**Kick-off: six-axis robot arm for grinding and polishing**

Our customers build grinding and polishing cells for castings and welded parts. They want a floor-mounted six-axis arm that arrives with a force-controlled grinding head and a motor spindle, ready to build into their own cells. Plan for 300 a year. The cabinet and pendant stand apart and aren't part of this job.

**Arm**
- Payload is 50 kg at the tool flange, grinding head included.
- The wrist centre reaches 1,800 mm out from the upright axis, at every height from 300 to 1,300 mm above the floor.
- It serves a station directly behind it, coming round from either side.
- The first three axes turn at 130°/s or more, the wrist axes at 220°/s or more.
- It repeats a position within ±0.1 mm.
- It holds its pose when power fails, and still knows its position after a weekend switched off.
- It weighs at most 650 kg with the head. The base, with its connectors, fits on 600 × 800 mm of floor.

**Grinding head**
- It presses the tool on with any set force from 30 to 250 N, and follows 25 mm of deviation in the workpiece.
- The spindle gives 2.5 kW and reaches 9,000 rpm. It changes tools by itself, on ISO 30 tapers.

**Interfaces and surroundings**
- The tool flange is ISO 9409-1-100-6-M8, since customers also fit heads of their own.
- Supply is three-phase 380 V, 10 kVA, and air at 6 bar.
- Cell builders add a hose pack in 36 mm conduit along the arm. Give it supports that each take a pull of 50 N.
- Grinding is dry, and metal dust gets everywhere. The wrist and its drives need IP65.

Please come back with a layout, the torque of each axis against its load, and an open list of what still needs testing.

---

## What the reach and the head ask of each axis

The highest point sets the arm's length. With the shoulder 565 mm up and 240 mm out, a wrist at 1,300 mm stands 735 mm above it. I take a lower arm of 870 mm, an elbow offset of 210 mm and a forearm of 1,027 mm, which stretch to 1,918 mm. That reaches 240 + √(1,918² − 735²) = 2,012 mm, so at 1,800 mm the arm still has a bend in it.

The spindle's axis lies 468 mm from the wrist centre. For J4 and J5 I hang all 50 kg there, and for J6 at the spindle nose, 282 mm off its axis. Both are pessimistic.

| Axis | Motor, total ratio | Rated / peak, N m | Load, N m |
|---|---|---|---|
| J1 | 5 kW, 99.9 | 1,840 / 4,900 | 250 N sideways × 2.63 m = 657 |
| J2 | 5.5 kW, 118.5 | 3,130 / 7,800 | about 2,780, estimate |
| J3 | 3 kW, 161 | 1,225 / 3,060 | about 1,140, estimate |
| J4 | 1.5 kW, 80.0 | 300 / 900 | 50 × 9.81 × 0.468 = 230 |
| J5 | 1 kW, 105 | 265 / 790 | 230 |
| J6 | 0.75 kW, 81 | 155 / 410 | 50 × 9.81 × 0.282 = 138 |

Speed limits the ratios. J2 at 150°/s turns its motor at 25 × 118.5 = 2,963 rpm, just under its 3,000.

## Choices that shape the arm

| Question | Chosen | Alternative, and why it loses |
|---|---|---|
| Weight on J2 | Large reducer, no balancer | A balancer allows a smaller reducer, but stands where the cables bow behind the arm |
| J1 drive | Hollow reducer, motor beside it on a spur pair | A motor on the axis blocks the way up for the harness |
| J5 and J6 drives | J5 motor across the forearm with a belt, J6 motor in the wrist | Concentric shafts must pass J4's 36 mm sleeve, which already holds a 24 mm bundle of leads |
| J1 end stop | Pin and swinging lever | A fixed 38 mm stop against the 38 mm pin at 231 mm radius costs asin(38/231) = 9.5° each way, and the rear station with it |
| Contact force | Air cylinder in the head | Pressing with the arm moves its whole inertia; the head moves about 20 kg |

J2 and J3 have their motors in line with the reducers, so they need no gears of their own. All six reducers are bought cycloidal units, whose own main bearings carry the next link; the wrist also runs in a ball bearing on the other side of its fork. Each motor has a brake and a multi-turn encoder, and a board in the base takes three lithium cells, not drawn, that keep the encoders counting.

## Iron below the elbow, aluminium above

Each kilogram at the wrist centre asks 9.81 × 1.918 = 19 N m of J2. So elbow, forearm and wrist are aluminium, while base, turret and lower arm are ductile iron.

| Pieces | Material | Process at 300 a year |
|---|---|---|
| Base, turret, lower arm | ductile iron | sand cast over cores, milled |
| Elbow, forearm, wrist body, their cast covers, connector box | A356 | sand cast, milled |
| Pinions, centre gears | 16MnCr5 | turned, hobbed, case-hardened, bore ground |
| Cable sleeves, trunnion | C45 | turned, seal tracks hardened and ground |
| Head plates, valve case | 6061-T6 | milled |
| Cylinder, carriage, motor cover, J6 plate | 6061-T6 | turned, drilled |
| Brackets | S355 | laser cut, most of them bent |
| Buffers | cast PA6 | milled |
| Gaskets | NBR | laser cut |

Sand casting suits hollow links at this volume. It asks for 1.5° of draft, about 4 mm of stock on machined faces and openings that support the cores. The lower arm is a closed beam with 11 mm walls, open at a well over each reducer's screws.

A directly coupled motor must lie in line with its reducer. The turret's two J2 seats are therefore ground in one holding, to 0.03 mm. The J6 motor plate shares one bore with its reducer.

## Stops and floor

J1's peak torque puts about 23 kN on the stop pin, 31.5 mm below its block. In the 32 mm shank that gives 23,000 × 31.5 / 3,217 = 225 MPa, where quenched and tempered 42CrMo4 yields at 750; its sharp shoulder belongs in the crash sum below. The lever swings 22° onto a polyamide buffer. J2 and J3 meet buffers 2° past their ranges.

J2's peak of 7,800 N m pulls the most distant of eight M20 anchors with 7,800 × 0.268 / 0.287 = 7.3 kN. The arm's weight and its thrust at shoulder height have to be added before anchors are chosen.

## A head that keeps blows off its load cell

A 40 mm piston at 0.6 MPa pushes with 754 N and pulls with 633 N, enough to carry the 20 kg and still press with 250 N, 446 N together. The stroke is 30 mm. A 1 kN load cell sits between piston rod and carriage. Three shoulder bolts with bumpers end the stroke between carriage and cylinder, so the blow bypasses the cell. Three 16 mm rods in ball bushes take the spindle's offset. A thin bellows keeps dust off them.

The bought spindle gives 3 kW and 10,000 rpm, with an ISO 30 taper and air release.

## Getting the leads past the joints

The harness rises through J1's hollow centre. Twelve leads then cross J2 and J3 in corrugated conduit, which bows behind the arm. Eight go on through J4 and twist freely over about a metre. A split grommet in the 70 mm bore of the forearm's bulkhead closes on them, and the sealed room begins there. The head's leads leave by a connector on the forearm, in a conduit with a loop for J5 and J6. Every motor lead has a plug.

The builder's 36 mm conduit runs through saddles 42 mm wide and 40 mm high inside, so it can slide, and is held by three holders and two rubber bushes.

## Assembly and service

1. Build J1 with the turret on a turning stand, and add the base.
2. Fit J2 and the lower arm.
3. Build elbow, forearm, J3 and J4 on a bench, then screw them to the arm.
4. Set the wrist in the fork; add the J5 reducer, trunnion and belt.
5. Lay in the harness, fill the grease, close the covers; J5's filling port lies under the belt cover.
6. Fit the head, and set the zeros with pins and gauges in reamed holes.

J1 to J5 have fill and drain plugs; J6 is bought sealed. The encoder cells sit behind a door in the base.

## Check against the brief

- **Payload 50 kg:** met at J1 and J4 to J6 on the figures above. J2 and J3 rest on estimates and are to be tested; J3 has only 7% in hand.
- **Reach 1,800 mm:** met, 2,012 mm at the worst height.
- **Rear station from either side:** met, 180° each way, with the stop at 182°.
- **Speed:** met, 150°/s at the slowest main axis, against 130, and 250°/s at the slowest wrist axis, against 220.
- **Repeatability ±0.1 mm:** to be tested.
- **Holding and remembering position:** the brakes are there, and a board for the cells; to be tested.
- **Mass 650 kg:** met as drawn, about 560 kg with the head; whether the stronger drives named below fit into the other 90 kg is to be worked out.
- **Floor 600 × 800 mm:** met, 510 × 697 mm.
- **Force 30 to 250 N:** the cylinder has the force; fine control at 30 N is to be tested. Missed upward at full payload, where a lasting 250 N overloads J2 to J5.
- **Deviation 25 mm:** met, 30 mm.
- **Spindle 2.5 kW, 9,000 rpm, ISO 30:** met, 3 kW and 10,000 rpm. Changing tools by itself also takes a rack, which isn't in the model; who supplies it is to be asked.
- **Tool flange:** met, six M8 on a 100 mm circle, a 63 mm recess and an 8 mm pin hole.
- **Supply:** air met, the forces above are for 6 bar; voltage met, the spindle takes 380 V, and so do 400 V class servo drives. Arm motors and spindle add up to 16.75 + 3 = 19.75 kW, so the 10 kVA rests on their not all working at once; the draw over a grinding cycle has to be worked out and tested.
- **Hose supports, 50 N:** met for a steady pull. The most stressed bracket is the elbow's, which carries a holder and a saddle on a 13 × 5 mm neck. With both pulled sideways it sees 50 × (161 + 88) / 54 = 231 MPa, and S355 yields at 355. Under a pull that swings both ways it lasts only up to about 235, less at the neck's corners, so the neck must be widened before release.
- **IP65:** to be tested. The cable ways before the bulkhead are open, and J4's motor and plugs stand there, so they must be ordered to IP65 themselves.
- **300 a year:** the processes suit it; not costed.

Besides the elbow bracket's neck, three weak spots stay open. The neck and the first and third of these must be changed before release, and the model that follows doesn't have those changes yet:

- Pressing upward with 250 N at full payload and a level forearm adds 250 × 1.495 = 374 N m to J3. The sum of about 1,510 is over its rating of 1,225, though within its peak of 3,060, so such work must be brief. J4 and J5 can then see 230 + 250 × 0.468 = 347 N m, which is also over their ratings. At full stretch J2 comes to about 2,780 + 250 × (1.918 + 0.468) = 3,377 N m, over its rating of 3,130. To press upward for as long as the work takes, J2 needs a drive rated above 3,377 N m, J3 one above 1,510, and J4 and J5 need drives above 347; what their added weight asks of J2 and J3 has to be worked out first.
- A customer who hangs 50 kg on top of our head overloads J2 to J5 in the same way. Whether buyers need that is to be asked; if not, rating plate and controller must hold the load to 50 kg with the head.
- At peak torque and full weight J2's buffer sees (7,800 + 2,780) / (0.195 × 54 × 20) = 50 MPa. Dry cast PA6 yields near 80, damp PA6 lower, so that is to be tested. The buffers don't bear a crash at full speed. After a crash they are renewed. The wrist axes have software limits only. An arm that breaks through a stop can strike someone, so the stops of J1 to J3 must catch it at full speed and full load, as ISO 10218-1 asks. Buffers, pin, lever and lugs have to be worked out for that energy and crash-tested, and may need more room.

design.py (build123d, millimetres) builds the pieces and their assembly, and ends with product, the parts list, where each made piece names the folder of its shop programs. Its other words: bodies: what moves as one, the first standing still; joins: how the copies of a body hold; joints: a tree, each at 0 in the pose drawn; stops: copies that meet at the end of a range; couples: gears, screws, belts and cables; followers: pushed along until they touch; cables: drawn only; order: each copy with the way it comes from, and how far; show: about six seconds of the product at work; stands: false if it is held, hung or bolted down; mounted: what a wall, door or bench holds; pushed: stays until it is moved on; bends: pressed aside as the other moves; yearly: how many are made in a year; spec: the ratings, loads, sizes and flows of such a product; drives: what moves each axis; tools: tool points with their payload; tolerances: datums, sizes and fits that matter, by piece. Part 1 of 6:

FILE: design.py
"""Six-axis grinding and polishing robot, 50 kg payload, with force unit and motor spindle."""

import math
from collections import namedtuple
from functools import cache

from build123d import *


# ---------------------------------------------------------------- axes
SHOULDER_X, SHOULDER_Z = 240, 565
ARM_LENGTH = 870
ELBOW_OFFSET = 210
FOREARM_LENGTH = 1027
FLANGE_X = 175
ARM_LEAN, FOREARM_PITCH = 14, 23.5
SHOULDER, ELBOW_PIN, WRIST_PIN = (SHOULDER_X, SHOULDER_Z), (0, ARM_LENGTH), (FOREARM_LENGTH, 0)
J2_RANGE, J3_RANGE, OVERRUN = (-135, 90), (-80, 185), 2  # the stops lie past the ranges that the controller allows

# ---------------------------------------------------------------- shop standards
DRAFT = math.tan(math.radians(1.5))
STOCK = 4  # on cast faces that are machined
CAST_R = 1.5  # on cast edges that a hand meets
LEAD = 0.5  # lead-in chamfer
REAM_ROOM = 0.5  # drilled past the reamer
PLAY, CLOSE_PLAY = 0.08, 0.02  # off the diameter of each spigot, and of those that line a motor up with its reducer
JOURNAL, END_FLOAT = 0.012, 0.5  # the ball bearings are pressed on k6 journals, and float in H7 seats
PITCH = {3: 0.5, 4: 0.7, 5: 0.8, 6: 1, 8: 1.25, 10: 1.5, 12: 1.75, 16: 2}
CLEAR = {3: 3.4, 4: 4.5, 5: 5.5, 6: 6.6, 8: 9, 10: 11, 12: 13.5, 16: 17.5}
HEAD = {3: 5.5, 4: 7, 5: 8.5, 6: 10, 8: 13, 10: 16, 12: 18, 16: 24}  # ISO 4762
SINK = {3: 6.5, 4: 8, 5: 10, 6: 11, 8: 14.5, 10: 17.5, 12: 20, 16: 26}
BUTTON = {3: (5.7, 1.65), 4: (7.6, 2.2), 5: (9.5, 2.75), 6: (10.5, 3.3)}  # ISO 7380
KEY = {19: (6, 2.8), 22: (6, 2.8), 35: (10, 3.3)}  # DIN 6885: width, and depth in the hub
KEYWAY_PLAY = 0.075  # the hubs go on by hand, and have the standard's sliding fit D10
CORD, GLAND_DEPTH, GLAND_WIDTH = 2, 1.6, 2.7  # O-rings in a face
BONDED_SEAL, BONDED_T = {10: 16, 12: 18}, 1.5  # steel washers with a rubber lip
PLUG_PITCH, PLUG_LENGTH, PLUG_PROUD = 1, 8, 3  # DIN 906 taper plugs
CAP, DOME, FLUSH, GRUB, TAPER = "ISO4762", "ISO7380", "ISO10642", "ISO4026", "DIN 906"
SHEET, BRACKET_T, BEND_K = 3, 5, 0.38
GASKET_T, GASKET_GAP = 2, 1.6  # flat rubber, free and squeezed

# ---------------------------------------------------------------- bought drives, insides
Reducer = namedtuple("Reducer", "rim gap front back spigot length carrier circle count screw hub_circle hub_group hub_step hub_screw quill bore quill_end hollow ratio kg")
J1_REDUCER = Reducer(347, 7, 7, 90, 284, 102, 260, 316, 16, 12, 195, 4, 22, 16, 80, 74, 196, 70, 34.86, 56)
J2_REDUCER = Reducer(325, 8, 8, 32, 276, 120, 245, 300, 16, 12, 190, 6, 15, 12, 54, 35, 136, 0, 118.5, 44)
J3_REDUCER = Reducer(221, 12, 12, 36, 182, 80, 160, 202, 16, 10, 120, 4, 22, 12, 36, 22, 92, 0, 161, 14)
J4_REDUCER = Reducer(222, 6, 6, 68, 182, 85, 160, 205, 12, 8, 106, 2, 34, 12, 55, 46, 166, 42, 32.54, 14.6)
J5_REDUCER = Reducer(159, 5, 34, 48, 134, 60, 110, 147, 16, 6, 72, 2, 34, 10, 25, 0, 101, 0, 105, 6.3)
J6_REDUCER = Reducer(145, 4, 21, 53, 116, 69, 100, 132, 12, 6, 80, 2, 24, 8, 28, 19, 77, 0, 81, 4.7)
THROUGH_BOLTED = {J4_REDUCER: {"inner": 82, "outer": 146}, J5_REDUCER: {"outer": 95}}  # with the O-rings that seal their carriers' faces
# A carrier's drain: its distance from the axis, its bore and its O-ring. J5 drains through its centre bore,
# where an anvil also backs the input shaft while its bearing is pressed on.
DRAIN_D, PORT_RING, PORT_GLAND = 6, 7, 11.4
Drain = namedtuple("Drain", "radius d ring", defaults=(DRAIN_D, PORT_RING))
CARRIER_DRAINS = {J1_REDUCER: Drain(105), J4_REDUCER: Drain(65), J5_REDUCER: Drain(0, 32, 34)}
CRANKS, THROW = 3, 1

Motor = namedtuple("Motor", "side length flange spigot circle screw shaft shaft_length cap cap_length kg")
J1_MOTOR = Motor(180, 205, 18, 114.3, 200, 12, 35, 79, 120, 58, 25)
J2_MOTOR = Motor(180, 242, 18, 114.3, 200, 12, 35, 79, 120, 58, 30)
J3_MOTOR = Motor(130, 180, 12, 110, 145, 8, 22, 55, 90, 44, 12.5)
J4_MOTOR = Motor(130, 150, 12, 110, 145, 8, 22, 55, 90, 44, 8.5)
J5_MOTOR = Motor(80, 140, 8, 70, 90, 5, 19, 35, 66, 25, 3.9)
J6_MOTOR = Motor(80, 120, 8, 70, 90, 5, 19, 35, 66, 25, 3.3)
MOTOR_PILOT, SHAFT_SHOULDER, SOCKET_LENGTH, ENCODER_PLUG = 5, 8, 10, 20
MOTOR_SEAL_WALL, MOTOR_SEAL_W = 5, 7  # the shafts of the four large motors stand in their reducers' grease
BACK_SOCKETS, SMALL_THREAD, SMALL_OUTLET = [(-6, 12), (-6, -12)], 12, (22, 0, 18)  # of the two wrist motors, and their plugs

# ---------------------------------------------------------------- mastering
# At an axis's zero, a pin passes through both links of J1 to J3, and a gauge with two pins bridges those of J4 to J6.
INDEX_PIN, J1_INDEX, J2_INDEX, J3_INDEX = 8, (-193, 16), (-96, 166), (-23, -132)
GAUGE_PIN, GAUGE_DEPTH, J4_GAUGE_X, J5_GAUGE_Y, J6_GAUGE_X = 6, 8, (229, 321), (-95, -50), (90, 164)

# ---------------------------------------------------------------- base
FOOT, FOOT_CORNER_R, FOOT_T, FOOT_RELIEF = 510, 303, 24, 120
ANCHORS = [(sx * x, sy * y) for sx in (1, -1) for sy in (1, -1) for x, y in ((160, 215), (215, 160))]
FOOT_DOWELS = [(sx * 190, sy * 190) for sx in (1, -1) for sy in (1, -1)]
LIFTING_THREADS = [(sx * 173, sy * 173) for sx in (1, -1) for sy in (1, -1)]  # for M16 eye bolts to DIN 580
DOME_R, DOME_Z, BASE_WALL = 211, 30, 14
RELIEF_Z, FLOOR_Z, FLOOR_COVER_D, FLOOR_COVER_CIRCLE = 8, 16, 424, 410
NECK_D, NECK_Z, DECK_Z = 304, 176, 141
J1_FACE = 171
TUNNEL_X, TUNNEL_Y, TUNNEL_Z, STEP_X, STEP_Z = -384, 130, 156, -276, 184
BOX_Z, BOX_W, BOX_H, BOX_DEPTH, BOX_WALL = 123, 246, 112, 32, 6
BOX_SCREWS = [(y, z) for y in (-113, 113) for z in (-46, 46)]
Inlet = namedtuple("Inlet", "centre length")
INLETS = {"Power": Inlet((44, 26), 113), "Signal": Inlet((58, -26), 93), "Tool": Inlet((-40, -26), 80)}  # bulkhead housings of sizes 16B, 10B and 6B, levers outward
AIR_INLETS, AIR_INLET_LENGTH = [(-72, 26), (-42, 26)], 22
EARTH_HOLES = [(-353, 35), (-353, 63)]
EARTH_POINT, EARTH_SPOT_FACE = (-130, -40), (-130, -29)  # bare metal under the deck
BOX_DIMPLES = [(v, 5) for v in (-40, -20, 0)]
HATCH, HATCH_W, HATCH_H, HATCH_Y = (-320, 80), 104, 138, 134  # battery door
BOX_WINDOW, HATCH_WINDOW = (202, 72), (76, 111)
HATCH_SCREWS = [(x, z) for x in (-44, 44) for z in (-61, 61)]
BATTERY_BOARD, AMPLIFIER_BOARD, BOARD_T, BOARD_EDGE, STANDOFF = (68, 104), (44, 72), 1.6, 4, 10
CELL_ROWS, HOLDER_HOLES = (33, 14, -5), [(-23.25, 6), (23.25, -6)]  # Keystone 2460 holders for AA cells
LEVER_X, LEVER_Z, LEVER_T, LEVER_W, LEVER_LENGTH, LEVER_SWING = -354, 188, 22, 38, 164, 22
PIVOT_D, PIVOT_DEPTH = 20, 24
DRAIN_PAD_X, J1_DRAIN_Z = 188, 149
STOP_LUG_X, STOP_LUG_Z, LEDGE_FLOOR = (-306, -267), 217, LEVER_Z - 2

# ---------------------------------------------------------------- turret
TURRET_Z = J1_FACE + J1_REDUCER.back
PLATE_R, PLATE_Z = 190, 303
GEARCASE_R, GEARCASE_Z, GEARCASE_WALL = 131, 380, 11
WEB_Y, WEB_T, RIM_W, RIM_T, WEB_ARC = -40, 20, 56, 12, (170, 262, 369)
ARCH = (-8, 421, 59)
WEB_TIES = [(6, 502), (6, 528), (38, 488), (24, 556)]  # for the harness clamp and ties
BOSS_R = 177
J2_FACE, J2_MOTOR_Y = -124, 28
J2_SEAT_Y = J2_FACE + J2_REDUCER.back
J2_FLOOR_Y = J2_FACE + J2_REDUCER.length + 4
J1_MOTOR_Z = 429
HOSE_PAD_Y, HOSE_PAD_SCREWS = -194, [(-62, 282), (-62, 296)]
TEE_PAD_X, TEE_Y, TEE_Z, TEE_SCREWS = -183, 44, 391, (18, 38)
FRONT_PAD_X, FRONT_PAD = 418, (-12, 630)
STOP_PIN_X, STOP_PIN_D, STOP_PIN_H, STOP_SHANK, STOP_BLOCK_T = 231, 38, 42, 32, 30
STOP_SCREWS = [(196, y) for y in (-72, -36, 36, 72)]

# Spur stages ahead of the two hollow reducers
Stage = namedtuple("Stage", "module pinion wheel width web seat pilot flange circle screw pinion_length washer bearing seal sleeve sleeve_circle")
J1_STAGE = Stage(2.5, 30, 86, 26, 14, 151, 92, 128, 110, 8, 101, (13.5, 44, 4), (80, 100, 10), (70, 90, 10), 209, 88)
J4_STAGE = Stage(1.5, 37, 91, 18, 10, 121, 60, 86, 73, 6, 58, (9, 28, 3), (55, 72, 9), (42, 55, 8), 182, 57)
J1_CENTRES, J4_CENTRES = (s.module * (s.pinion + s.wheel) / 2 for s in (J1_STAGE, J4_STAGE))
BACKLASH = 0.1
SLEEVE_WALL, SLEEVE_FLANGE = 3, 5
SEAL_LEAD, LIP_SQUEEZE = (4, 6), 0.5  # a shaft's lead-in to DIN 3760, on the diameter and along it

# ---------------------------------------------------------------- lower arm: x forward, z from J2 to J3
ARM_OUTLINE = [(0, 0, 159), (722, 478, -700), (*ELBOW_PIN, 115), (1544, 330, 1750), (394, 300, 600)]
ARM_INNER_Y, ARM_SEAT_Y, ARM_PARTING, ARM_WALL = -123, -119, -148, 11
ARM_OUTER_Y = (-252, -215)  # at J2 and at J3
ARM_FACETS = [(-2150, 560, 2046, 0.26), (372, 425, 420, 0.36)]  # centre, radius and fall of the two flanks
J3_FACE = -123
Well = namedtuple("Well", "centre radius throat throat_radius floor flare clamp turn post")
LOWER_WELL = Well((0, 0), 128, (-67, 180), 53, -152, 0.12, (-76, 203), 15, -204)
UPPER_WELL = Well(ELBOW_PIN, 99, (-52, 748), 57, -149, 0.07, (-66, 736), 155, -201)
HUB_D, HUB_Y = 76, -215
COVER_SCREW_CIRCLE = 160
POST_SPAN, BUSH_D = 64, 53
ARM_SADDLES = [(-84, -240, 300), (-66, -226, 640)]
ARM_GROOVE = [(66, 768), (18, 689), (-38, 591), (-88, 482), (-125, 361), (-148, 239), (-158, 131), (-157, 50)]
ARM_PORTS = [[(-78, 290, 30)], [(-62, 590, 28), (-62, 622, 28)]]  # core holes in the inner wall
ARM_PAD_Y = ARM_INNER_Y + 2  # milled pads for the buffers and the conduit fittings

# ---------------------------------------------------------------- buffers
# Each lies along a spoke (angle, side, centre), with its face set off to that side.
Buffer = namedtuple("Buffer", "start end face thickness height screw")
J1_BUFFER, J1_SPOKES = Buffer(68, 113, LEVER_W / 2, 18, 25, 30), [(side * LEVER_SWING, side, (LEVER_X, 0)) for side in (1, -1)]
J2_BUFFER, J2_SPOKES = Buffer(168, 222, 0, 18, 22, 25), [(74, 1), (96, -1)]
J3_BUFFER, J3_SPOKE = Buffer(75, 140, 118, 32, 34, 40), (224, 1, ELBOW_PIN)
ARM_BUFFERS = [*((J2_BUFFER, spoke) for spoke in J2_SPOKES), (J3_BUFFER, J3_SPOKE)]
J2_STOPS, J3_STOPS = ((low - OVERRUN, high + OVERRUN) for low, high in (J2_RANGE, J3_RANGE))
BUFFER_SINK, SEAT_R, J2_LUG_Y = 6, 7, ARM_PAD_Y + 2
J2_POST_AT, J3_POST_AT = polar(195, 85), (8, 680)

# ---------------------------------------------------------------- elbow and forearm: x along J4
ELBOW_R, ELBOW_NEAR_Y, ELBOW_FAR_Y, J3_MOTOR_Y = 122, -109, -24, -17
BARREL_R, J4_MOTOR_X, J4_FACE = 113, 130, 316
J3_SEAT_Y, J4_SEAT_X = J3_FACE + J3_REDUCER.back, J4_FACE - J4_REDUCER.back
J3_FLOOR_Y = J3_FACE + J3_REDUCER.length + 3
ELBOW_OUTLINE = [(0, 0, ELBOW_R), (530, -72, -412), (196, 212, 14), (146, 250, 12)]
ELBOW_THROAT = [(131, -63, 78, 37), (146, -54, 98, 40), (168, -39, 121, 44), (198, -21, 139, 49), (226, -11, 147, 52), (252, -7, 150, 54)]  # x, and the y, z and radius of its keel
NECK_HOLLOW, NECK_WALL, NECK_CORE_HOLE = [(8, 131, 10), (80, 108, 60), (114, 68, 12), (166, 122, 10), (128, 138, 12), (128, 226, 10)], 16, (90, 150, 19)
ELBOW_PAD_Y, ELBOW_PAD_SCREWS = -114, [(97, 208), (146, 208)]
SHIELD_Y, SHIELD_SCREWS = -52, [(-34, 290), (-12, 290)]
ELBOW_TOP, LIFTING_EYE = ELBOW_OFFSET + BARREL_R + 5, (172, 0)
FOLD_LUG = [(112, -14, 2), (169, 27, 2), (160, 126, 2), (112, 126, 2)]  # meets the J3 buffer
ROOT_X, ROOT_R, TUBE_R, FOREARM_WALL = 312, 95, (71, 65), 8
ROOT_BORE = 78
BELT_TEETH, BELT_PITCH, BELT_W, BELT_CENTRES, PULLEY_Y = 36, 5, 20, 260, 134  # HTD 700-5M-20
PULLEY_D = BELT_TEETH * BELT_PITCH / math.pi - 1.14
J5_MOTOR_X = FOREARM_LENGTH - BELT_CENTRES
FORK_X, FORK_GAP, THROAT_X = 752, 77, 884
NEAR_Y, FAR_Y, NEAR_COVER_H, FAR_COVER_H = -122, 107, 40, 61
FORK_ROOT = [(THROAT_X, 0, 69), (FORK_X, 0, 70.5), (THROAT_X, 0, 69)]
NEAR_OUTLINE = [*FORK_ROOT, (975, -167, -100), (*WRIST_PIN, 74), (975, 167, -100)]
FAR_OUTLINE = [*FORK_ROOT, (939, -128, -60), (*WRIST_PIN, 94), (939, 128, -60)]
NEAR_SCREWS = [(696, 0), (1087, 0), *((x, s * z) for x, z in ((800, 56), (955, 53)) for s in (1, -1))]
FAR_SCREWS = [(690, 0), *((x, s * z) for x, z in ((750, 62), (840, 61), (930, 59.5), (1027, 85.5), (1101, 43)) for s in (1, -1))]
MOTOR_PLATE_T, MOTOR_RECESS, MOTOR_PLATE_SCREWS = 21, 13, [(x, z) for x in (-51, 66) for z in (-14, 14)]
INPUT_BEARING, INPUT_SEAL, INPUT_SHOULDER, INPUT_COVER_T, INPUT_COVER_CIRCLE = (25, 37, 7), (25, 32, 4), 2, 7, 124
INPUT_HUB_T, J5_GREASE = 15, [(0, -44)]
FOREARM_PADS, FOREARM_PAD_Z = (768, 851), 75
HEAD_SOCKET, HEAD_SOCKET_Y, HOOD_OUTLET = Inlet((622, 0), 93), 74, (18, 0, 96)  # size 10B
BULKHEAD_X, BULKHEAD_T, BULKHEAD_D, J4_DRAIN_X = 548, 22, 70, 322
TRAY_Y, MOTOR_ROOM_Y = -89, -107
CONDUIT_PAD, CONDUIT_PAD_H = (-167, 0), 14  # on the belt cover
CAP_D = 66

# ---------------------------------------------------------------- wrist: x along J6
J5_FACE, J6_FACE, J6_MOTOR_X = 58, 153, 68
WRIST_R, WRIST_NEAR_Y, TAIL_X, TAIL_LENGTH = 72.5, -73, -75, 43
J6_SEAT_X = J6_FACE - J6_REDUCER.back
TAIL_D, TAIL_CIRCLE, J6_PLATE_T = 138, 125, 12
J6_PLATE_SCREWS = [(51, 0), (0, 51), (0, -51)]
TRUNNION_BEARING, TRUNNION_SEAL, TRUNNION_RING, TRUNNION_Y, TRUNNION_BORE = (70, 100, 16), (70, 85, 8), 67, -89, 36
LEAD_SEAL_Y, LEAD_SEAL_T, LEAD_SEAL_HOLES = -87, 16, {"J6 power": 6, "J6 encoder": -6}
J5_DRAIN, J5_DRAIN_Z, WRIST_KEEL_Z = (-10, 50.5), -68, -72
TRUNNION_SCREWS = [(x, z) for x in (-13, 13) for z in (-23.5, 23.5)]
FLANGE_D, FLANGE_CIRCLE, FLANGE_RECESS, FLANGE_PIN = 125, 100, 63, 8  # ISO 9409-1-100-6-M8

# ---------------------------------------------------------------- grinding head: origin on the cylinder's axis
HEAD_X, STROKE = 300, 30
ADAPTER_D, ADAPTER_T, ADAPTER_FLAT, ADAPTER_PILOT = 140, 27, -66, 40
ADAPTER_SCREWS = [(y, z) for y in (-50, 50) for z in (-29, 29)]
BACK_X, BACK_T, BACK_Y, BACK_Z = FLANGE_X + ADAPTER_T - HEAD_X, 15, 73, -85
CASE_X, CASE_Y, CASE_Z, CASE_FLOOR, CASE_TOP, LID_T, LID_BEVEL = BACK_X + BACK_T, 82, 51, 69, 126, 14, 2
CASE_SCREWS = [(y, z) for y in (-55, 55) for z in (68, 100)]
LID_SCREWS = [(x, y) for x in (-73, 26) for y in (-75, 75)]
CYLINDER_D, CYLINDER_Z, CYLINDER_CIRCLE, CYLINDER_PILOT, COLLAR_D = 106, -103, 92, 50, 104
PISTON_D, PISTON_H, PISTON_Z, OVERTRAVEL = 40, 20, 16, 3  # the piston never reaches its ends
ROD_D, ROD_LENGTH, GUIDE_LENGTH, ROD_CIRCLE, LINEAR_BUSH, BUSH_SPACER = 16, 150, 180, 72, (16, 28, 37), 40
ROD_SEAL, SEAL_LIP, AIR_PORTS, CELL_WAY, CELL_H = (16, 24, 6), 2, [(0, 0), (0, 35)], (-24, -24), 23
STOP_BOLT, STOP_WASHER, BUMPER, STOP_WEB = 10, (8.4, 16, 1.6), (16, 5), 5  # the stroke ends between carriage and cylinder, past the load cell
SENSOR_AT, SENSOR_LENGTH, PLUNGER_D = (35, -9), 82, 6
FOLDS, FOLD_ROOT, FOLD_CREST, FOLD_WALL, CUFF_D, CUFF_W, BAND_W, BAND_T = 5, 100, 122, 0.6, 107, 9, 7, 0.6
VENT_AT, VENT_Y, VENT_Z, VENT_THREAD = (0, 36), 50.5, -62, 20  # the bellows breathes here
CARRIAGE_Z, CARRIAGE_D, CARRIAGE_CIRCLE, SOCKET_FLOOR = -168, 126, 86, 15
CARRIAGE_T = CYLINDER_Z - STOP_WASHER[2] - BUMPER[1] - STROKE / 2 - CARRIAGE_Z
CUFFS_Z = (CARRIAGE_Z + 8 + CUFF_W / 2, CYLINDER_Z + LEAD + CUFF_W / 2)
BRACKET_Y, FOOT_PLATE_T, UPRIGHT_X, UPRIGHT_T, GUSSET_T, PAD_T = 73, 14, 77, 18, 10, 18
UPRIGHT_SCREWS = [(UPRIGHT_X + UPRIGHT_T / 2, y) for y in (-45, 0, 45)]
GUSSET_YS, GUSSET_XS, GUSSET_ZS = (GUSSET_T / 2 - BRACKET_Y, BRACKET_Y - GUSSET_T / 2), (0, 40), (-158, -96)
SPINDLE_SIDE = 110
SPINDLE_X = UPRIGHT_X + UPRIGHT_T + PAD_T + SPINDLE_SIDE / 2
SPINDLE_SOCKET, SIGNAL_SOCKET, SPINDLE_SOCKET_Y, SPINDLE_PLUG = (0, -60), (0, -96), 79, 28
SEAL_AIR, SEAL_AIR_Z, SEAL_AIR_REACH = (44, -38), -187, 16
RELEASE_PORT, RELEASE_PORT_Y = (0, 112), 44
SPINDLE_SCREWS = [(y, z) for y in (-25, 25) for z in (-95, -25)]
VALVE_SCREWS = [(-57, -52), (-57, -4)]
VALVE_Y, VALVE_PORT_X, VALVE_SOCKET_Z, WORK_PORTS_Z, THROTTLE_Z, SUPPLY_Z = -42, -70, -22, (-38, -51), -64, -78
DOWEL_D, DOWEL_LENGTH = 6, 16  # two at each face of the head
CASE_DOWELS, CARRIAGE_DOWELS, SPINDLE_DOWELS, PAD_DOWELS = [(-35, 84), (35, 84)], [(14, -44), (-11, 43)], [(0, -95), (0, -25)], [(-25, -60), (25, -60)]
UPRIGHT_DOWELS = [(UPRIGHT_X + UPRIGHT_T / 2, y) for y in (-25, 25)]
AMPLIFIER_AT = (12, -4)

# ---------------------------------------------------------------- hose clamps
SADDLE_R, SADDLE_H, SADDLE_W, SADDLE_T, SADDLE_SPAN, SADDLE_LENGTH = 21, 19, 25, 1.5, 64, 76
HOLDER_SPAN = 36
TRUNK_D, CLAMP_H, BASE_CLAMPS = 29, 44, [(-226, 0), (-226, 66)]  # the clamps close on the bundles
Clip = namedtuple("Clip", "bore reach")
MOTOR_CLIP, MOTOR_CLIP_AT, TRAY_CLIP, TRAY_CLIP_AT, TRAY_CLIP_Y = Clip(20, 21), (100, J1_MOTOR_Z - 13), Clip(12, 17), (905, 17), -97  # DIN 3016
CLIP_WALL, CLIP_TAB = 2.5, 1.6
# The trunk crosses J2 and J3 in corrugated conduit NW 36, between flanged fittings (spot, and the way they lean)
LOOP_D, FITTING_D, FITTING_FLANGE, FITTING_T, FITTING_PORT = 42, 50, (62, 76), 6, 56
FITTING_FOOT, FITTING_R, FITTING_BEND, FITTING_SOCKET = 8, 50, 45, 22
FITTING_SCREWS = [(x, y) for x in (-22, 22) for y in (-31, 31)]
TURRET_FITTING, ARM_FITTINGS, ELBOW_FITTING = ((27, 14), 74), [((-42, 373), 147), ((-64, 517), 0)], ((-160, -44), 0)
TURRET_FITTING_Z, CONDUIT_EAR_Y, CONDUIT_BRACKET_SCREWS = 624, -36, [(8, 646), (56, 646)]
ELBOW_FITTING_Y, RISER_X, HARNESS_BRACKET_SCREWS = 21, -110, [(-89, -62), (-89, -26)]
CONDUIT_D, CONDUIT_H, CONDUIT_SPAN, CONDUIT_GRIP, HEAD_CLAMP_Z = 28, 21, 40, 30, -30  # DIN 3015 group 4

# ---------------------------------------------------------------- leads
# Diameter, radius and angle in the trunk; for those that go on through J4, the angle at which they lie round the spindle's cable.
Lead = namedtuple("Lead", "d radius angle onward", defaults=(None,))
LEADS = {
    "J3 power": Lead(11, 9, 200),
    "J3 encoder": Lead(6, 11.5, 247),
    "J4 power": Lead(9, 10, 288),
    "J4 encoder": Lead(6, 11.5, 328),
    "J5 power": Lead(7, 2, 312, 260),
    "J5 encoder": Lead(5, 12, 158, 110),
    "J6 power": Lead(7, 11, 90, 160),
    "J6 encoder": Lead(5, 6, 66, 210),
    "spindle": Lead(10, 9.5, 12, 0),
    "signal": Lead(7, 11, 128, 315),
    "air": Lead(6, 4.5, 129, 10),
    "release": Lead(6, 11.5, 56, 62),
}
SEAL_WEB = 3  # rubber between the leads, where they are sealed

# ---------------------------------------------------------------- frames of the links
GROUND = Location()
ARM = Pos(SHOULDER_X, 0, SHOULDER_Z) * Rot(0, -ARM_LEAN, 0)
ELBOW = ARM * Pos(0, 0, ARM_LENGTH) * Rot(0, ARM_LEAN - FOREARM_PITCH, 0)
FOREARM = ELBOW * Pos(0, 0, ELBOW_OFFSET)
WRIST = FOREARM * Pos(FOREARM_LENGTH, 0, 0) * Rot(0, FOREARM_PITCH, 0)
TOOL = WRIST * Pos(HEAD_X, 0, 0)


# ================================================================ sketches and features
CUT, CENTRE = Mode.SUBTRACT, [(0, 0)]
WAYS = {"+X": (1, 0, 0), "-X": (-1, 0, 0), "+Y": (0, 1, 0), "-Y": (0, -1, 0), "+Z": (0, 0, 1), "-Z": (0, 0, -1)}


def plane(axis, level):
    """The sketch plane across an axis; it keeps the other two coordinates in their order."""
    return {"X": Plane.YZ.offset(level), "Y": Plane.XZ.offset(-level), "Z": Plane.XY.offset(level)}[axis]


def at(way, level, spots=CENTRE):
    """Places on a face that looks along way, each with its z out of the face."""
    k = "XYZ".index(way[1])
    return [Location(Plane((*s[:k], level, *s[k:2]), (0, 1, 0) if k == 0 else (1, 0, 0), WAYS[way])) for s in spots]


def polar(radius, angle, centre=(0, 0)):
    return centre[0] + radius * math.cos(math.radians(angle)), centre[1] + radius * math.sin(math.radians(angle))


def ring(circle, count, start=0, centre=(0, 0)):
    return [polar(circle / 2, start + 360 * k / count, centre) for k in range(count)]


def shifted(spots, by):
    return [(u + by[0], v + by[1], *rest) for u, v, *rest in spots]


def swung(circles, turn, side=1, centre=(0, 0)):
    """Circles or spots along a spoke that is turned about a centre; on side -1 they are mirrored."""
    return [(*polar(side * v, turn + 90, polar(u, turn, centre)), *rest) for u, v, *rest in circles[::side]]


def shrunk(circles, by):
    return [(u, v, r - by) for u, v, r in circles]


def disc(d, centre=(0, 0)):
    return [(*centre, d / 2)]


def corners(*points):
    """An anticlockwise polygon (u, v) or (u, v, radius), as the circles that its outline wraps; hollow corners get a negative radius."""
    circles = []
    for before, here, after in zip(points[-1:] + points[:-1], points, points[1:] + points[:1]):
        a, b = ((Vector(*p[:2]) - Vector(*here[:2])).normalized() for p in (before, after))
        radius, sine = (here[2] if len(here) > 2 else 0), b.cross(a).Z
        centre = Vector(*here[:2]) + (a + b) * (radius / abs(sine) if radius else 0)
        circles.append((centre.X, centre.Y, math.copysign(radius, sine)))
    return circles


def oblong(u0, u1, v0, v1, radius=0):
    return corners((u0, v0, radius), (u1, v0, radius), (u1, v1, radius), (u0, v1, radius))


def panel(width, height, radius=0, centre=(0, 0)):
    return shifted(oblong(-width / 2, width / 2, -height / 2, height / 2, radius), centre)


def outline(circles, inset=0):
    """The face inside a band of tangents and arcs that runs anticlockwise round circles (u, v, radius)."""
    circles = [(Vector(u, v), r - inset) for u, v, r in circles]
    if len(circles) == 1:
        return Face(Wire.make_circle(circles[0][1], Plane(circles[0][0])))
    spans, edges = [], []
    for (a, ra), (b, rb) in zip(circles, circles[1:] + circles[:1]):
        heading = (b - a).normalized().rotate(Axis.Z, math.degrees(math.asin((ra - rb) / (b - a).length)))
        out = heading.rotate(Axis.Z, -90)
        spans.append((a + out * ra, b + out * rb, heading))
    for (start, end, heading), following in zip(spans, spans[1:] + spans[:1]):
        edges.append(Edge.make_line(start, end))
        if (following[0] - end).length > 1e-6:
            edges.append(Edge.make_tangent_arc(end, heading, following[0]))
    return Face(Wire(edges))


def prism(axis, circles, start, end, mode=Mode.ADD, inset=0):
    return extrude(plane(axis, start) * outline(circles, inset), end - start, dir=WAYS["+" + axis], mode=mode)


def tapered(axis, circles, *levels, mode=Mode.ADD):
    """A solid through one outline at levels (level, inset)."""
    return loft([plane(axis, level) * outline(circles, inset) for level, inset in levels], ruled=True, mode=mode)


def drafted(axis, circles, start, end, parting=0, mode=Mode.ADD, inset=0):
    """A cast prism that is widest at the parting."""
    levels = [start, parting, end] if start < parting < end else [start, end]
    return tapered(axis, circles, *((level, inset + abs(level - parting) * DRAFT) for level in levels), mode=mode)


def spun(profile):
    """The solid of a closed profile (diameter, z) about z."""
    return Solid.revolve(Face(Wire.make_polygon([(d / 2, 0, z) for d, z in profile])), 360, Axis.Z)


def turned(profile, axis="Z", spots=CENTRE, mode=Mode.ADD):
    add([place * spun(profile) for place in at("+" + axis, 0, spots)], mode=mode)


def tube(bore, d, start, end, axis="Z", spots=CENTRE, mode=Mode.ADD):
    turned([(bore, start), (d, start), (d, end), (bore, end)], axis, spots, mode)


def sink_tool(way, level, spots, profile):
    add([place * spun([(0, 0), *profile]) for place in at(way, level, spots)], mode=CUT)


def drill_point(d, depth, tip=140):
    return [(d, -depth), (0, -depth - d / 2 * math.tan(math.radians(90 - tip / 2)))]


def drilled(way, level, spots, d, depth, tip=140):
    sink_tool(way, level, spots, [(d, 0), *drill_point(d, depth, tip)])


def reamed(way, level, spots, d, depth):
    sink_tool(way, level, spots, [(d + 2 * LEAD, 0), (d, -LEAD), (d, -depth), (d - 0.2, -depth), *drill_point(d - 0.2, depth + REAM_ROOM)])


def tapped(way, level, spots, size, depth, pitch=None):
    pitch = pitch or PITCH[size]
    core = round(size - pitch, 1)
    sink_tool(way, level, spots, [(size, 0), (size, -depth), (core, -depth), *drill_point(core, depth + 2 * pitch)])


def counterbored(way, level, spots, size, grip, above):
    """Clearance holes whose screw heads bear at level, sunk through what stands above it."""
    sink_tool(way, level + sum(WAYS[way]) * above, spots, [(SINK[size], 0), (SINK[size], -above), (CLEAR[size], -above), *drill_point(CLEAR[size], above + grip + 1)])


def countersunk(way, level, spots, size, depth):
    sink_tool(way, level, spots, [(2.24 * size, 0), (CLEAR[size], (CLEAR[size] - 2.24 * size) / 2), *drill_point(CLEAR[size], depth)])  # ISO 10642


def bored(way, level, spots, d, depth, lead=LEAD):
    sink_tool(way, level, spots, [(d + 2 * lead, 0), *([(d, -lead)] if lead else []), (d, -depth), (0, -depth)])


def sealed_seat(way, level, spots, d, depth):
    """A spigot's seat, with the gland of an O-ring round its mouth."""
    bored(way, level, spots, d + 2 * GLAND_WIDTH, GLAND_DEPTH, 0)
    bored(way, level - sum(WAYS[way]) * GLAND_DEPTH, spots, d, depth - GLAND_DEPTH, 0.3)


def grease_port(way, level, spots, size, depth):
    """The thread for a taper plug, over a passage that is too narrow for it."""
    tapped(way, level, spots, size, PLUG_LENGTH, PLUG_PITCH)
    drilled(way, level, spots, size - 2, depth)


def faced(way, level, circles, height=3 * STOCK):
    """Mills away what stands above level inside an outline."""
    prism(way[1], circles, level, level + sum(WAYS[way]) * height, CUT)


def pocketed(way, level, circles, depth):
    prism(way[1], circles, level, level - sum(WAYS[way]) * depth, CUT)


def plate(axis, circles, start, end):
    """The body of a piece that is milled from a block."""
    prism(axis, circles, start, end)


def edges_at(part, axis, level):
    k = "XYZ".index(axis)
    return [e for e in part.edges() if all(abs(tuple(e @ t)[k] - level) < 1e-3 for t in (0, 0.3, 0.6, 1))]


def eased(solid, axis, *levels):
    """Adds a cast solid, its rims at these levels rounded."""
    add(solid.fillet(CAST_R, [e for level in levels for e in edges_at(solid, axis, level)]))


def raised(axis, circles, root, top, parting=None):
    """A drafted pad with a rounded rim, widest at its root unless the parting lies elsewhere."""
    eased(drafted(axis, circles, *sorted((root, top)), root if parting is None else parting, Mode.PRIVATE), axis, top)


def blend_in(builder, solid, radius):
    """Joins a solid to the part, with a fillet along their seam."""
    before = builder.solid().shell()
    add(solid)
    fillet([e for e in builder.edges() if all(shell.distance_to(e @ 0.5) < 1e-3 for shell in (before, solid.shell()))], radius)


def bend_allowance(angle, thickness=SHEET):
    return math.radians(abs(angle)) * thickness * (1 + BEND_K)


def setback(angle, thickness=SHEET):
    """From a bend's line in the flat to the outside corner of the bent piece."""
    return 2 * thickness * math.tan(math.radians(abs(angle) / 2)) - bend_allowance(angle, thickness) / 2


def sheet_metal(circles, holes=(), bends=(), thickness=SHEET, windows=()):
    """A blank with holes (u, v, d), folded along bends (from, to, angle) with a radius of one thickness; each flap lies left of its line."""
    openings = [*windows, *(disc(d, (u, v)) for u, v, d in holes)]
    sheet = Solid.extrude(Face(outline(circles).outer_wire(), [outline(opening).outer_wire() for opening in openings]), (0, 0, thickness))
    for start, end, angle in bends:
        line, width = Vector(*end) - Vector(*start), bend_allowance(angle, thickness)
        frame = Location(Plane(start, line, (0, 0, 1))) * Pos(0, -width / 2)
        across = line.normalized().rotate(Axis.Z, 90)
        strip = frame * Solid.make_box(line.length, width, thickness)
        rest, flap = sorted(sheet.cut(strip).solids(), key=lambda s: s.is_inside(strip.center() + across * (width / 2 + 0.1)))
        hinge = Axis((frame * Pos(0, 0, 2 * thickness if angle > 0 else -thickness)).position, line * angle)
        sheet = rest.fuse(Solid.revolve(strip.faces().sort_by(Axis((0, 0, 0), across))[0], abs(angle), hinge), flap.translate(across * -width).rotate(hinge, abs(angle)))
    add(sheet)


def hobbed(module, teeth, start, end):
    """Cuts 20 degree involute teeth into a blank, with one tooth on +x."""
    pitch, pressure = module * teeth / 2, math.radians(20)
    base, root, tip = pitch * math.cos(pressure), pitch - 1.25 * module, pitch + 1.1 * module

    def half_tooth(radius):
        roll = math.acos(min(base / radius, 1))
        return math.degrees((math.pi * module / 2 - BACKLASH) / (2 * pitch) + math.tan(pressure) - pressure - math.tan(roll) + roll)

    radii = [root + (tip - root) * k / 5 for k in range(6)]
    left, right = ([Vector(*polar(r, turn + way * half_tooth(r))) for r in radii] for turn, way in ((0, 1), (360 / teeth, -1)))
    gap = Face(Wire([Edge.make_spline(left), Edge.make_line(left[-1], right[-1]), Edge.make_spline(right[::-1]), Edge.make_line(right[0], left[0])]))
    with PolarLocations(0, teeth):
        add(Solid.extrude(Pos(0, 0, start) * gap, (0, 0, end - start)), mode=CUT)


def keyway(shaft, start, end):
    width, depth = KEY[shaft]
    half = (width + KEYWAY_PLAY) / 2
    prism("Z", oblong(0, shaft / 2 + depth, -half, half), start, end, CUT)


def inlet_screws(inlet):
    return shifted([(side * (inlet.length / 2 - 5), z) for side in (1, -1) for z in (-16, 16)], inlet.centre)


def inlet_window(inlet):
    return panel(inlet.length - 28, 35, 6, inlet.centre)


def onward_lane(name, web=0):
    """A lead's radius and angle in the bundle through J4."""
    lead = LEADS[name]
    return (name != "spindle") * ((LEADS["spindle"].d + lead.d) / 2 + web), lead.onward


def dowel_seats(way, level, spots):
    reamed(way, level, spots, DOWEL_D, DOWEL_LENGTH / 2 + 1)


def dowel_holes(way, level, spots):
    drilled(way, level, spots, DOWEL_D + 0.1, DOWEL_LENGTH / 2 + 1)


def gauge_hole(way, level, spot):
    reamed(way, level, [spot], GAUGE_PIN, GAUGE_DEPTH)


def case_holes(r, centre=(0, 0)):
    return ring(r.circle, r.count, 180 / r.count, centre)


def hub_holes(r, centre=(0, 0), turn=0):
    """A carrier's screws stand in groups between its crankshafts."""
    return [s for k in range(r.hub_group) for s in ring(r.hub_circle, CRANKS, turn + 60 + (k - (r.hub_group - 1) / 2) * r.hub_step, centre)]


def motor_holes(m, centre=(0, 0)):
    return ring(m.circle, 4, 45, centre)


def buffer_centre(b):
    return (b.start + b.end) / 2, b.face + b.thickness / 2


def buffer_screws(b, centre=(0, 0)):
    return ring(b.end - b.start - 22, 2, 0, centre)


def buffer_pad(b, spoke):
    return swung(oblong(b.start - 1, b.end + 1, b.face - 1, b.face + b.thickness - 1, 3), *spoke)


def buffer_seat(way, floor, b, spoke, height):
    """Mills a buffer's floor and back; the J3 buffer is also met on its end, and has a heel."""
    pocketed(way, floor + height, swung(oblong(b.start - 10, b.end + 10 * (b is not J3_BUFFER), b.face - 8, b.face + b.thickness, SEAT_R), *spoke), height)
    tapped(way, floor, swung(buffer_screws(b, buffer_centre(b)), *spoke), 5, 14)


def on_fitting(circles, fitting):
    spot, turn = fitting
    return swung(circles, turn, 1, spot)


def flange_outline(margin=0):
    return panel(*(side + 2 * margin for side in FITTING_FLANGE), 8 + margin)


# ================================================================ base
FLOOR_COVER_SCREWS = ring(FLOOR_COVER_CIRCLE, 4, 45)


def base_tunnel():
    """The cable tunnel, raised at the connector end."""
    with BuildPart() as tunnel:
        drafted("Z", oblong(TUNNEL_X - 20, -60, -TUNNEL_Y - 2, TUNNEL_Y + 2, 12), -STOCK, STEP_Z, -STOCK)
        split(bisect_by=plane("X", TUNNEL_X))
        prism("Y", corners((STEP_X + 1, TUNNEL_Z, 4), (0, TUNNEL_Z), (0, STEP_Z + 9), (STEP_X, STEP_Z + 9)), -200, 200, CUT)
        fillet(edges_at(tunnel, "Z", STEP_Z) + [e for e in edges_at(tunnel, "X", TUNNEL_X) if 0 < (e @ 0.5).Z < TUNNEL_Z], CAST_R)
    return tunnel.part


@cache
def base_skin():
    half = FOOT / 2
    reach = math.sqrt((FOOT_CORNER_R - 12) ** 2 - (half - 12) ** 2) + 0.5
    quarter = [(half - 12, reach, 12), (0, 0, FOOT_CORNER_R), (reach, half - 12, 12)]
    foot = [(*tuple(Vector(x, y).rotate(Axis.Z, 90 * k))[:2], r) for k in range(4) for x, y, r in quarter]
    with BuildPart() as skin:
        with BuildSketch(Plane.XZ):
            with BuildLine():
                dome = RadiusArc((DOME_R + 1, 10), (NECK_D / 2 + 12, 161), -DOME_R)
                Polyline(dome @ 1, (NECK_D / 2 + 0.5, 161), (NECK_D / 2, NECK_Z + STOCK), (0, NECK_Z + STOCK), (0, 10), dome @ 0)
            make_face()
        revolve(axis=Axis.Z)
        add(base_tunnel())
        fillet([e for e in skin.edges(Select.NEW) if e.length > 80 and abs((e % 0.5).Z) > 0.5], 15)
        raised("Z", foot, -STOCK, FOOT_T)
        with BuildSketch(Plane.XZ):
            add(outline(corners((DOME_R - 8, FOOT_T - 2), (DOME_R + 20, FOOT_T - 2), (DOME_R, FOOT_T + 2, 12), (DOME_R - 8, FOOT_T + 30))))
        revolve(axis=Axis.Z)
        # lever boss, stop lugs, and the pads for index, drain, earth and hatch
        drafted("Z", disc(LEVER_W + 2, (LEVER_X, 0)), STEP_Z - 1, LEVER_Z + 3, STEP_Z - 1)
        lug = corners(*swung([(s, J1_BUFFER.face + J1_BUFFER.thickness - 3, 3) for s in (J1_BUFFER.start - 3, J1_BUFFER.end + 3)], *J1_SPOKES[0]), *((x, TUNNEL_Y - 4, 4) for x in STOP_LUG_X[::-1]))
        for spoke in J1_SPOKES:
            raised("Z", swung(lug, 0, spoke[1]), TUNNEL_Z - 1, STOP_LUG_Z)
            drafted("Z", buffer_pad(J1_BUFFER, spoke), TUNNEL_Z - 1, LEDGE_FLOOR + 3, TUNNEL_Z - 1)
        raised("Z", corners((-262, -112, 3), (-222, -112, 3), (-222, -35, 3), (-184, -35, 3), (-184, 35, 3), (-222, 35, 3), (-222, 112, 3), (-262, 112, 3)), TUNNEL_Z - 1, TUNNEL_Z + 4)
        raised("Z", oblong(150, DRAIN_PAD_X, -22, 22, 4), 105, 158)
        drafted("Z", corners(*((*polar(r, a), 2) for r, a in ((140, -58), (166, -56), (166, -40), (140, -38)))), 150, 171, 150)
        raised("Y", [(-353, 15, 12), (-353, 65, 11)], -TUNNEL_Y + 6, -TUNNEL_Y - 6)
        raised("Y", panel(HATCH_W + 6, HATCH_H + 6, 9, HATCH), TUNNEL_Y - 6, HATCH_Y)
    return skin.part


@cache
def base_core():
    """The hollow of dome and tunnel"""
    inner = DOME_R - BASE_WALL
    with BuildPart() as core:
        with BuildSketch(Plane.XZ):
            with Locations((0, DOME_Z)):
                Circle(inner)
            Polygon((0, DOME_Z), (inner + 1, DOME_Z), (inner + 1, DECK_Z - 2), (0, DECK_Z - 2), align=None, mode=Mode.INTERSECT)
            Polygon((0, -STOCK), (inner, -STOCK), (inner, DOME_Z), (58, DOME_Z), (55, NECK_Z + STOCK), (0, NECK_Z + STOCK), align=None)
        revolve(axis=Axis.Z)
        fillet(max(edges_at(core, "Z", DECK_Z - 2), key=lambda e: e.length), 12)
        prism("X", oblong(BASE_WALL - TUNNEL_Y, TUNNEL_Y - BASE_WALL, FLOOR_Z, DECK_Z - 4, 10), TUNNEL_X + BASE_WALL, -90)
        prism("X", oblong(BASE_WALL - TUNNEL_Y, TUNNEL_Y - BASE_WALL, FLOOR_Z, STEP_Z - 24, 10), TUNNEL_X + BASE_WALL, STEP_X - 20)
        prism("Z", disc(30, (LEVER_X, 0)), LEVER_Z - PIVOT_DEPTH - 14, STEP_Z, CUT)
        prism("X", panel(*BOX_WINDOW, 10, (0, BOX_Z)), TUNNEL_X, TUNNEL_X + BASE_WALL)
        prism("Y", panel(*HATCH_WINDOW, 6, HATCH), TUNNEL_Y - BASE_WALL - 1, HATCH_Y)
    return core.part

def make_base():
    with BuildPart() as base:
        add(base_skin())
        add(base_core(), mode=CUT)
        faced("-Z", 0, oblong(TUNNEL_X - 20, FOOT, -FOOT, FOOT))
        for centre in ring(FOOT - 50, 4)[:2] + ring(FOOT - 50, 4)[3:]:
            pocketed("-Z", 0, panel(FOOT_RELIEF, FOOT_RELIEF, 12, centre), RELIEF_Z)
        bored("-Z", 0, CENTRE, FLOOR_COVER_D + 4, RELIEF_Z, 0)
        tapped("-Z", RELIEF_Z, FLOOR_COVER_SCREWS, 5, 10)
        counterbored("-Z", RELIEF_Z, BASE_CLAMPS, 6, FLOOR_Z - RELIEF_Z, RELIEF_Z)
        drilled("-Z", 0, ANCHORS, 22, FOOT_T + 1)
        reamed("-Z", 0, FOOT_DOWELS, 16, FOOT_T + 1)
        tapped("-Z", 0, LIFTING_THREADS, 16, FOOT_T + 4)
        counterbored("-Z", DECK_Z, hub_holes(J1_REDUCER), J1_REDUCER.hub_screw, J1_FACE - DECK_Z, 4)
        bored("-Z", DECK_Z - 4, [EARTH_SPOT_FACE], 40, 4, 0)
        tapped("-Z", DECK_Z, [EARTH_POINT], 6, 13)
        faced("+Z", NECK_Z, disc(NECK_D + 6))
        bored("+Z", NECK_Z, CENTRE, J1_REDUCER.carrier, NECK_Z - J1_FACE)
        # the J1 grease leaves at its lowest point
        drilled("+Z", J1_FACE, [(CARRIER_DRAINS[J1_REDUCER].radius, 0)], DRAIN_D, J1_FACE - J1_DRAIN_Z)
        grease_port("+X", DRAIN_PAD_X, [(0, J1_DRAIN_Z)], 10, DRAIN_PAD_X - CARRIER_DRAINS[J1_REDUCER].radius + 4)
        reamed("+Z", TUNNEL_Z + 4, [J1_INDEX], INDEX_PIN, 12)
        faced("+Z", LEVER_Z, disc(LEVER_W + 6, (LEVER_X, 0)))
        bored("+Z", LEVER_Z, [(LEVER_X, 0)], PIVOT_D, PIVOT_DEPTH)
        tapped("+Z", LEVER_Z - PIVOT_DEPTH, [(LEVER_X, 0)], 8, 17)
        for spoke in J1_SPOKES:
            buffer_seat("+Z", LEDGE_FLOOR, J1_BUFFER, spoke, STOP_LUG_Z - LEDGE_FLOOR)
        tapped("-X", TUNNEL_X, shifted(BOX_SCREWS, (0, BOX_Z)), 6, 10)
        tapped("+Y", HATCH_Y, shifted(HATCH_SCREWS, HATCH), 5, 11)
        tapped("-Y", -TUNNEL_Y - 6, EARTH_HOLES, 6, 12)
    return base.part


@cache
def connector_box_skin():
    with BuildPart() as box:
        drafted("Z", panel(BOX_W, BOX_H, 5), -3, BOX_DEPTH + 3, BOX_DEPTH + 3)
        half_w, half_h = BOX_W / 2 - BOX_WALL, BOX_H / 2 - BOX_WALL
        quarter = [(half_w, half_h - 16, 5), (half_w - 16, half_h - 16, 8), (half_w - 16, half_h, 5)]
        half = quarter + [(-x, y, r) for x, y, r in quarter[::-1]]
        drafted("Z", corners(*half, *((-x, -y, r) for x, y, r in half)), -3, BOX_DEPTH - BOX_WALL - 1, -3, CUT)
        fillet(edges_at(box, "Z", BOX_DEPTH - BOX_WALL - 1), 3)
    return box.part


def make_connector_box():
    with BuildPart() as box:
        add(connector_box_skin())
        faced("-Z", 0, panel(BOX_W + 4, BOX_H + 4))
        faced("+Z", BOX_DEPTH, panel(BOX_W + 4, BOX_H + 4))
        counterbored("+Z", 20, BOX_SCREWS, 6, 20, BOX_DEPTH - 20)
        for inlet in INLETS.values():
            pocketed("+Z", BOX_DEPTH, inlet_window(inlet), BOX_WALL + 2)
            tapped("+Z", BOX_DEPTH, inlet_screws(inlet), 4, BOX_WALL + 4)
        tapped("+Z", BOX_DEPTH, AIR_INLETS, 12, BOX_WALL + 5, 1.5)
        drilled("-X", -BOX_W / 2, BOX_DIMPLES, 4, 2)
    return box.part


# ================================================================ turret
J1_PINION, HOSE_PAD = (0, J1_CENTRES), oblong(-76, -18, 272, 307, 6)
J1_GREASE, J2_GREASE, J2_DRAIN = [(-88, 40), (88, 40)], ring(236, 4, 0, SHOULDER)[:3], [polar(153, 270, SHOULDER)]  # fill and vent; J2 drains at the bottom of its room
J2_LUGS = [(turn + stop, side, SHOULDER) for (turn, side), stop in zip(J2_SPOKES, J2_STOPS)]
TABLE_SIDES = {"-X": -J1_MOTOR.side / 2 - 1, "+X": J1_MOTOR.side / 2 + 1}
J2_PAD, J2_REGISTER = panel(J2_MOTOR.side + 4, J2_MOTOR.side + 4, 16, SHOULDER), 36


@cache
def turret_web():
    """The arched web with its rim, from the plate's tail up to the shoulder."""
    x, z, radius = WEB_ARC
    half = [(0, WEB_T / 2, 0), (radius - RIM_T - 3, WEB_T / 2, 5), (radius - RIM_T - 2, RIM_W / 2, 4), (radius - 1, RIM_W / 2, 4)]
    with BuildPart() as web:
        with BuildSketch(Plane.XY.offset(z)):
            add(outline(shifted(corners(*((r - bool(r) * 2, -y, rounding) for r, y, rounding in half), *half[::-1]), (x, WEB_Y))))
        revolve(axis=Axis((x, 0, z), (0, 1, 0)))
        drafted("Y", oblong(-260, 150, PLATE_Z - 20, 700, 5), -100, 0, mode=Mode.INTERSECT)
        for window in ([ARCH, (ARCH[0], 340, ARCH[2])], corners((-182, 290, 4), (-110, 290, 4), (-110, 360, 4), (-168, 360, 4))):
            tapered("Y", window, (WEB_Y - RIM_W, -1.5), (WEB_Y + RIM_W, 1.5), mode=CUT)
        fillet([e for side in (-1, 1) for e in edges_at(web, "Y", WEB_Y + side * WEB_T / 2) if abs((e @ 0.5).X - ARCH[0]) < ARCH[2] + 2 and PLATE_Z < (e @ 0.5).Z < ARCH[1] + ARCH[2] + 2], CAST_R)
    return web.part


@cache
def turret_nose():
    """The ribbed bracket under the shoulder."""
    with BuildPart() as nose:
        drafted("Y", corners((139, TURRET_Z - 5.8, 6), (228, TURRET_Z - 5.8, 6), (352, 402, 400), (408, 505, 6), (SHOULDER_X, SHOULDER_Z, 6), (139, 460, 6)), J2_SEAT_Y + 1, 150)
        prism("X", corners((160, 285), (160, 600), (18, 600), (18, 465)), 100, 450, CUT)
        for pocket in (oblong(154, 203, PLATE_Z, 470, 6), corners((216, PLATE_Z, 6), (249, PLATE_Z, 6), (338, 409, 200), (378, 480, 6), (216, 480, 6))):
            tapered("Y", pocket, (J2_SEAT_Y, -1), (WEB_Y - WEB_T / 2, 0.5), mode=CUT)
        tapered("Y", corners((120, PLATE_Z, 8), (241, PLATE_Z, 8), (332, 411, 200), (370, 480, 8), (120, 480, 8)), (WEB_Y + WEB_T / 2, 2), (160, -3), mode=CUT)
        fillet(edges_at(nose, "Y", J2_SEAT_Y + 1), CAST_R)
    return nose.part


@cache
def turret_skin():
    with BuildPart() as skin:
        with BuildSketch(Plane.XZ):
            add(outline(corners((0, TURRET_Z - 9), (PLATE_R, TURRET_Z - 3), (PLATE_R, PLATE_Z, 5), (GEARCASE_R, PLATE_Z + 6, 6), (GEARCASE_R, GEARCASE_Z, 6), (0, GEARCASE_Z + 5))))
        revolve(axis=Axis.Z)
        add(turret_web())
        drafted("Y", oblong(-201, -140, TURRET_Z - 5.5, PLATE_Z - 1, 6), -74, 30)
        add(turret_nose())
        # shoulder boss, its motor pad, stop lugs, front pad and index ear
        with BuildSketch(Plane.XY.offset(SHOULDER_Z)):
            add(outline(shifted(corners((0, J2_SEAT_Y - STOCK), (BOSS_R - 2.5, J2_SEAT_Y - STOCK, 2), (BOSS_R + 0.5, J2_MOTOR_Y - 5, 4), (0, J2_MOTOR_Y - 5)), (SHOULDER_X, 0))))
        revolve(axis=Axis((SHOULDER_X, 0, SHOULDER_Z), (0, 1, 0)))
        drafted("Y", J2_PAD, J2_MOTOR_Y - 6, J2_MOTOR_Y + STOCK)
        for spoke in J2_LUGS:
            drafted("Y", swung(corners((161, -34, 4), (J2_BUFFER.end, -36, 5), (J2_BUFFER.end + 3, STOCK, 3), (J2_BUFFER.start - 3, STOCK, 3)), *spoke), J2_LUG_Y, WEB_Y, WEB_Y)
        drafted("Y", corners(*((*polar(r, a, SHOULDER), 2) for r, a in ((166, -68), (196, -66), (188, -53), (166, -45)))), J2_SEAT_Y + 3, WEB_Y - 1, WEB_Y - 1)
        ends = FRONT_PAD[0] - 26, FRONT_PAD[0] + 26
        eased(drafted("Y", oblong(380, FRONT_PAD_X, FRONT_PAD[1] - 26, FRONT_PAD[1] + 26, 3), *ends, mode=Mode.PRIVATE), "Y", *ends)
        drafted("Y", shifted([(*J2_INDEX, 11), (-78, 135, 20)], SHOULDER), J2_SEAT_Y + 3, WEB_Y - 1, WEB_Y - 1)
        ends = CONDUIT_EAR_Y - 22, CONDUIT_EAR_Y
        eased(drafted("Y", corners((-3, 580, 4), (84, 600, 4), (96, 658, 4), (-3, 658, 10)), *ends, WEB_Y, Mode.PRIVATE), "Y", *ends)  # carries the conduit bracket
        # pinion tower and motor table
        drafted("Y", oblong(-60, 60, TURRET_Z + 6, GEARCASE_Z - 4, 12), 60, J1_CENTRES)
        tube(0, 124, TURRET_Z + 4, J1_MOTOR_Z - 20, spots=[J1_PINION])
        table_z = J1_MOTOR_Z - 25
        eased(prism("Z", panel(J1_MOTOR.side + 2, J1_MOTOR.side + 2, 8, J1_PINION), table_z, J1_MOTOR_Z + STOCK, Mode.PRIVATE), "Z", table_z)
        prism("Z", oblong(-8, 8, J1_CENTRES + 55, J1_CENTRES + J1_MOTOR.side / 2 + 0.9, 3), TURRET_Z + 8, table_z + 2)
        # pads for the hose brackets and the J1 index
        prism("Y", oblong(TEE_PAD_X, -158, TEE_Z - 17, TEE_Z + 17, 3), WEB_Y + WEB_T / 2 - 1, TEE_Y - BRACKET_T - 1)
        tube(0, 22, GEARCASE_Z - 1, GEARCASE_Z + 4, spots=J1_GREASE)
        raised("Y", HOSE_PAD, -100, HOSE_PAD_Y)
        raised("Y", oblong(96, 131, TURRET_Z + 1, PLATE_Z + 3, 5), -60, -168)
        raised("Y", oblong(78, 90, PLATE_Z - 4, PLATE_Z + 24, 3), -88, -112)
    return skin.part
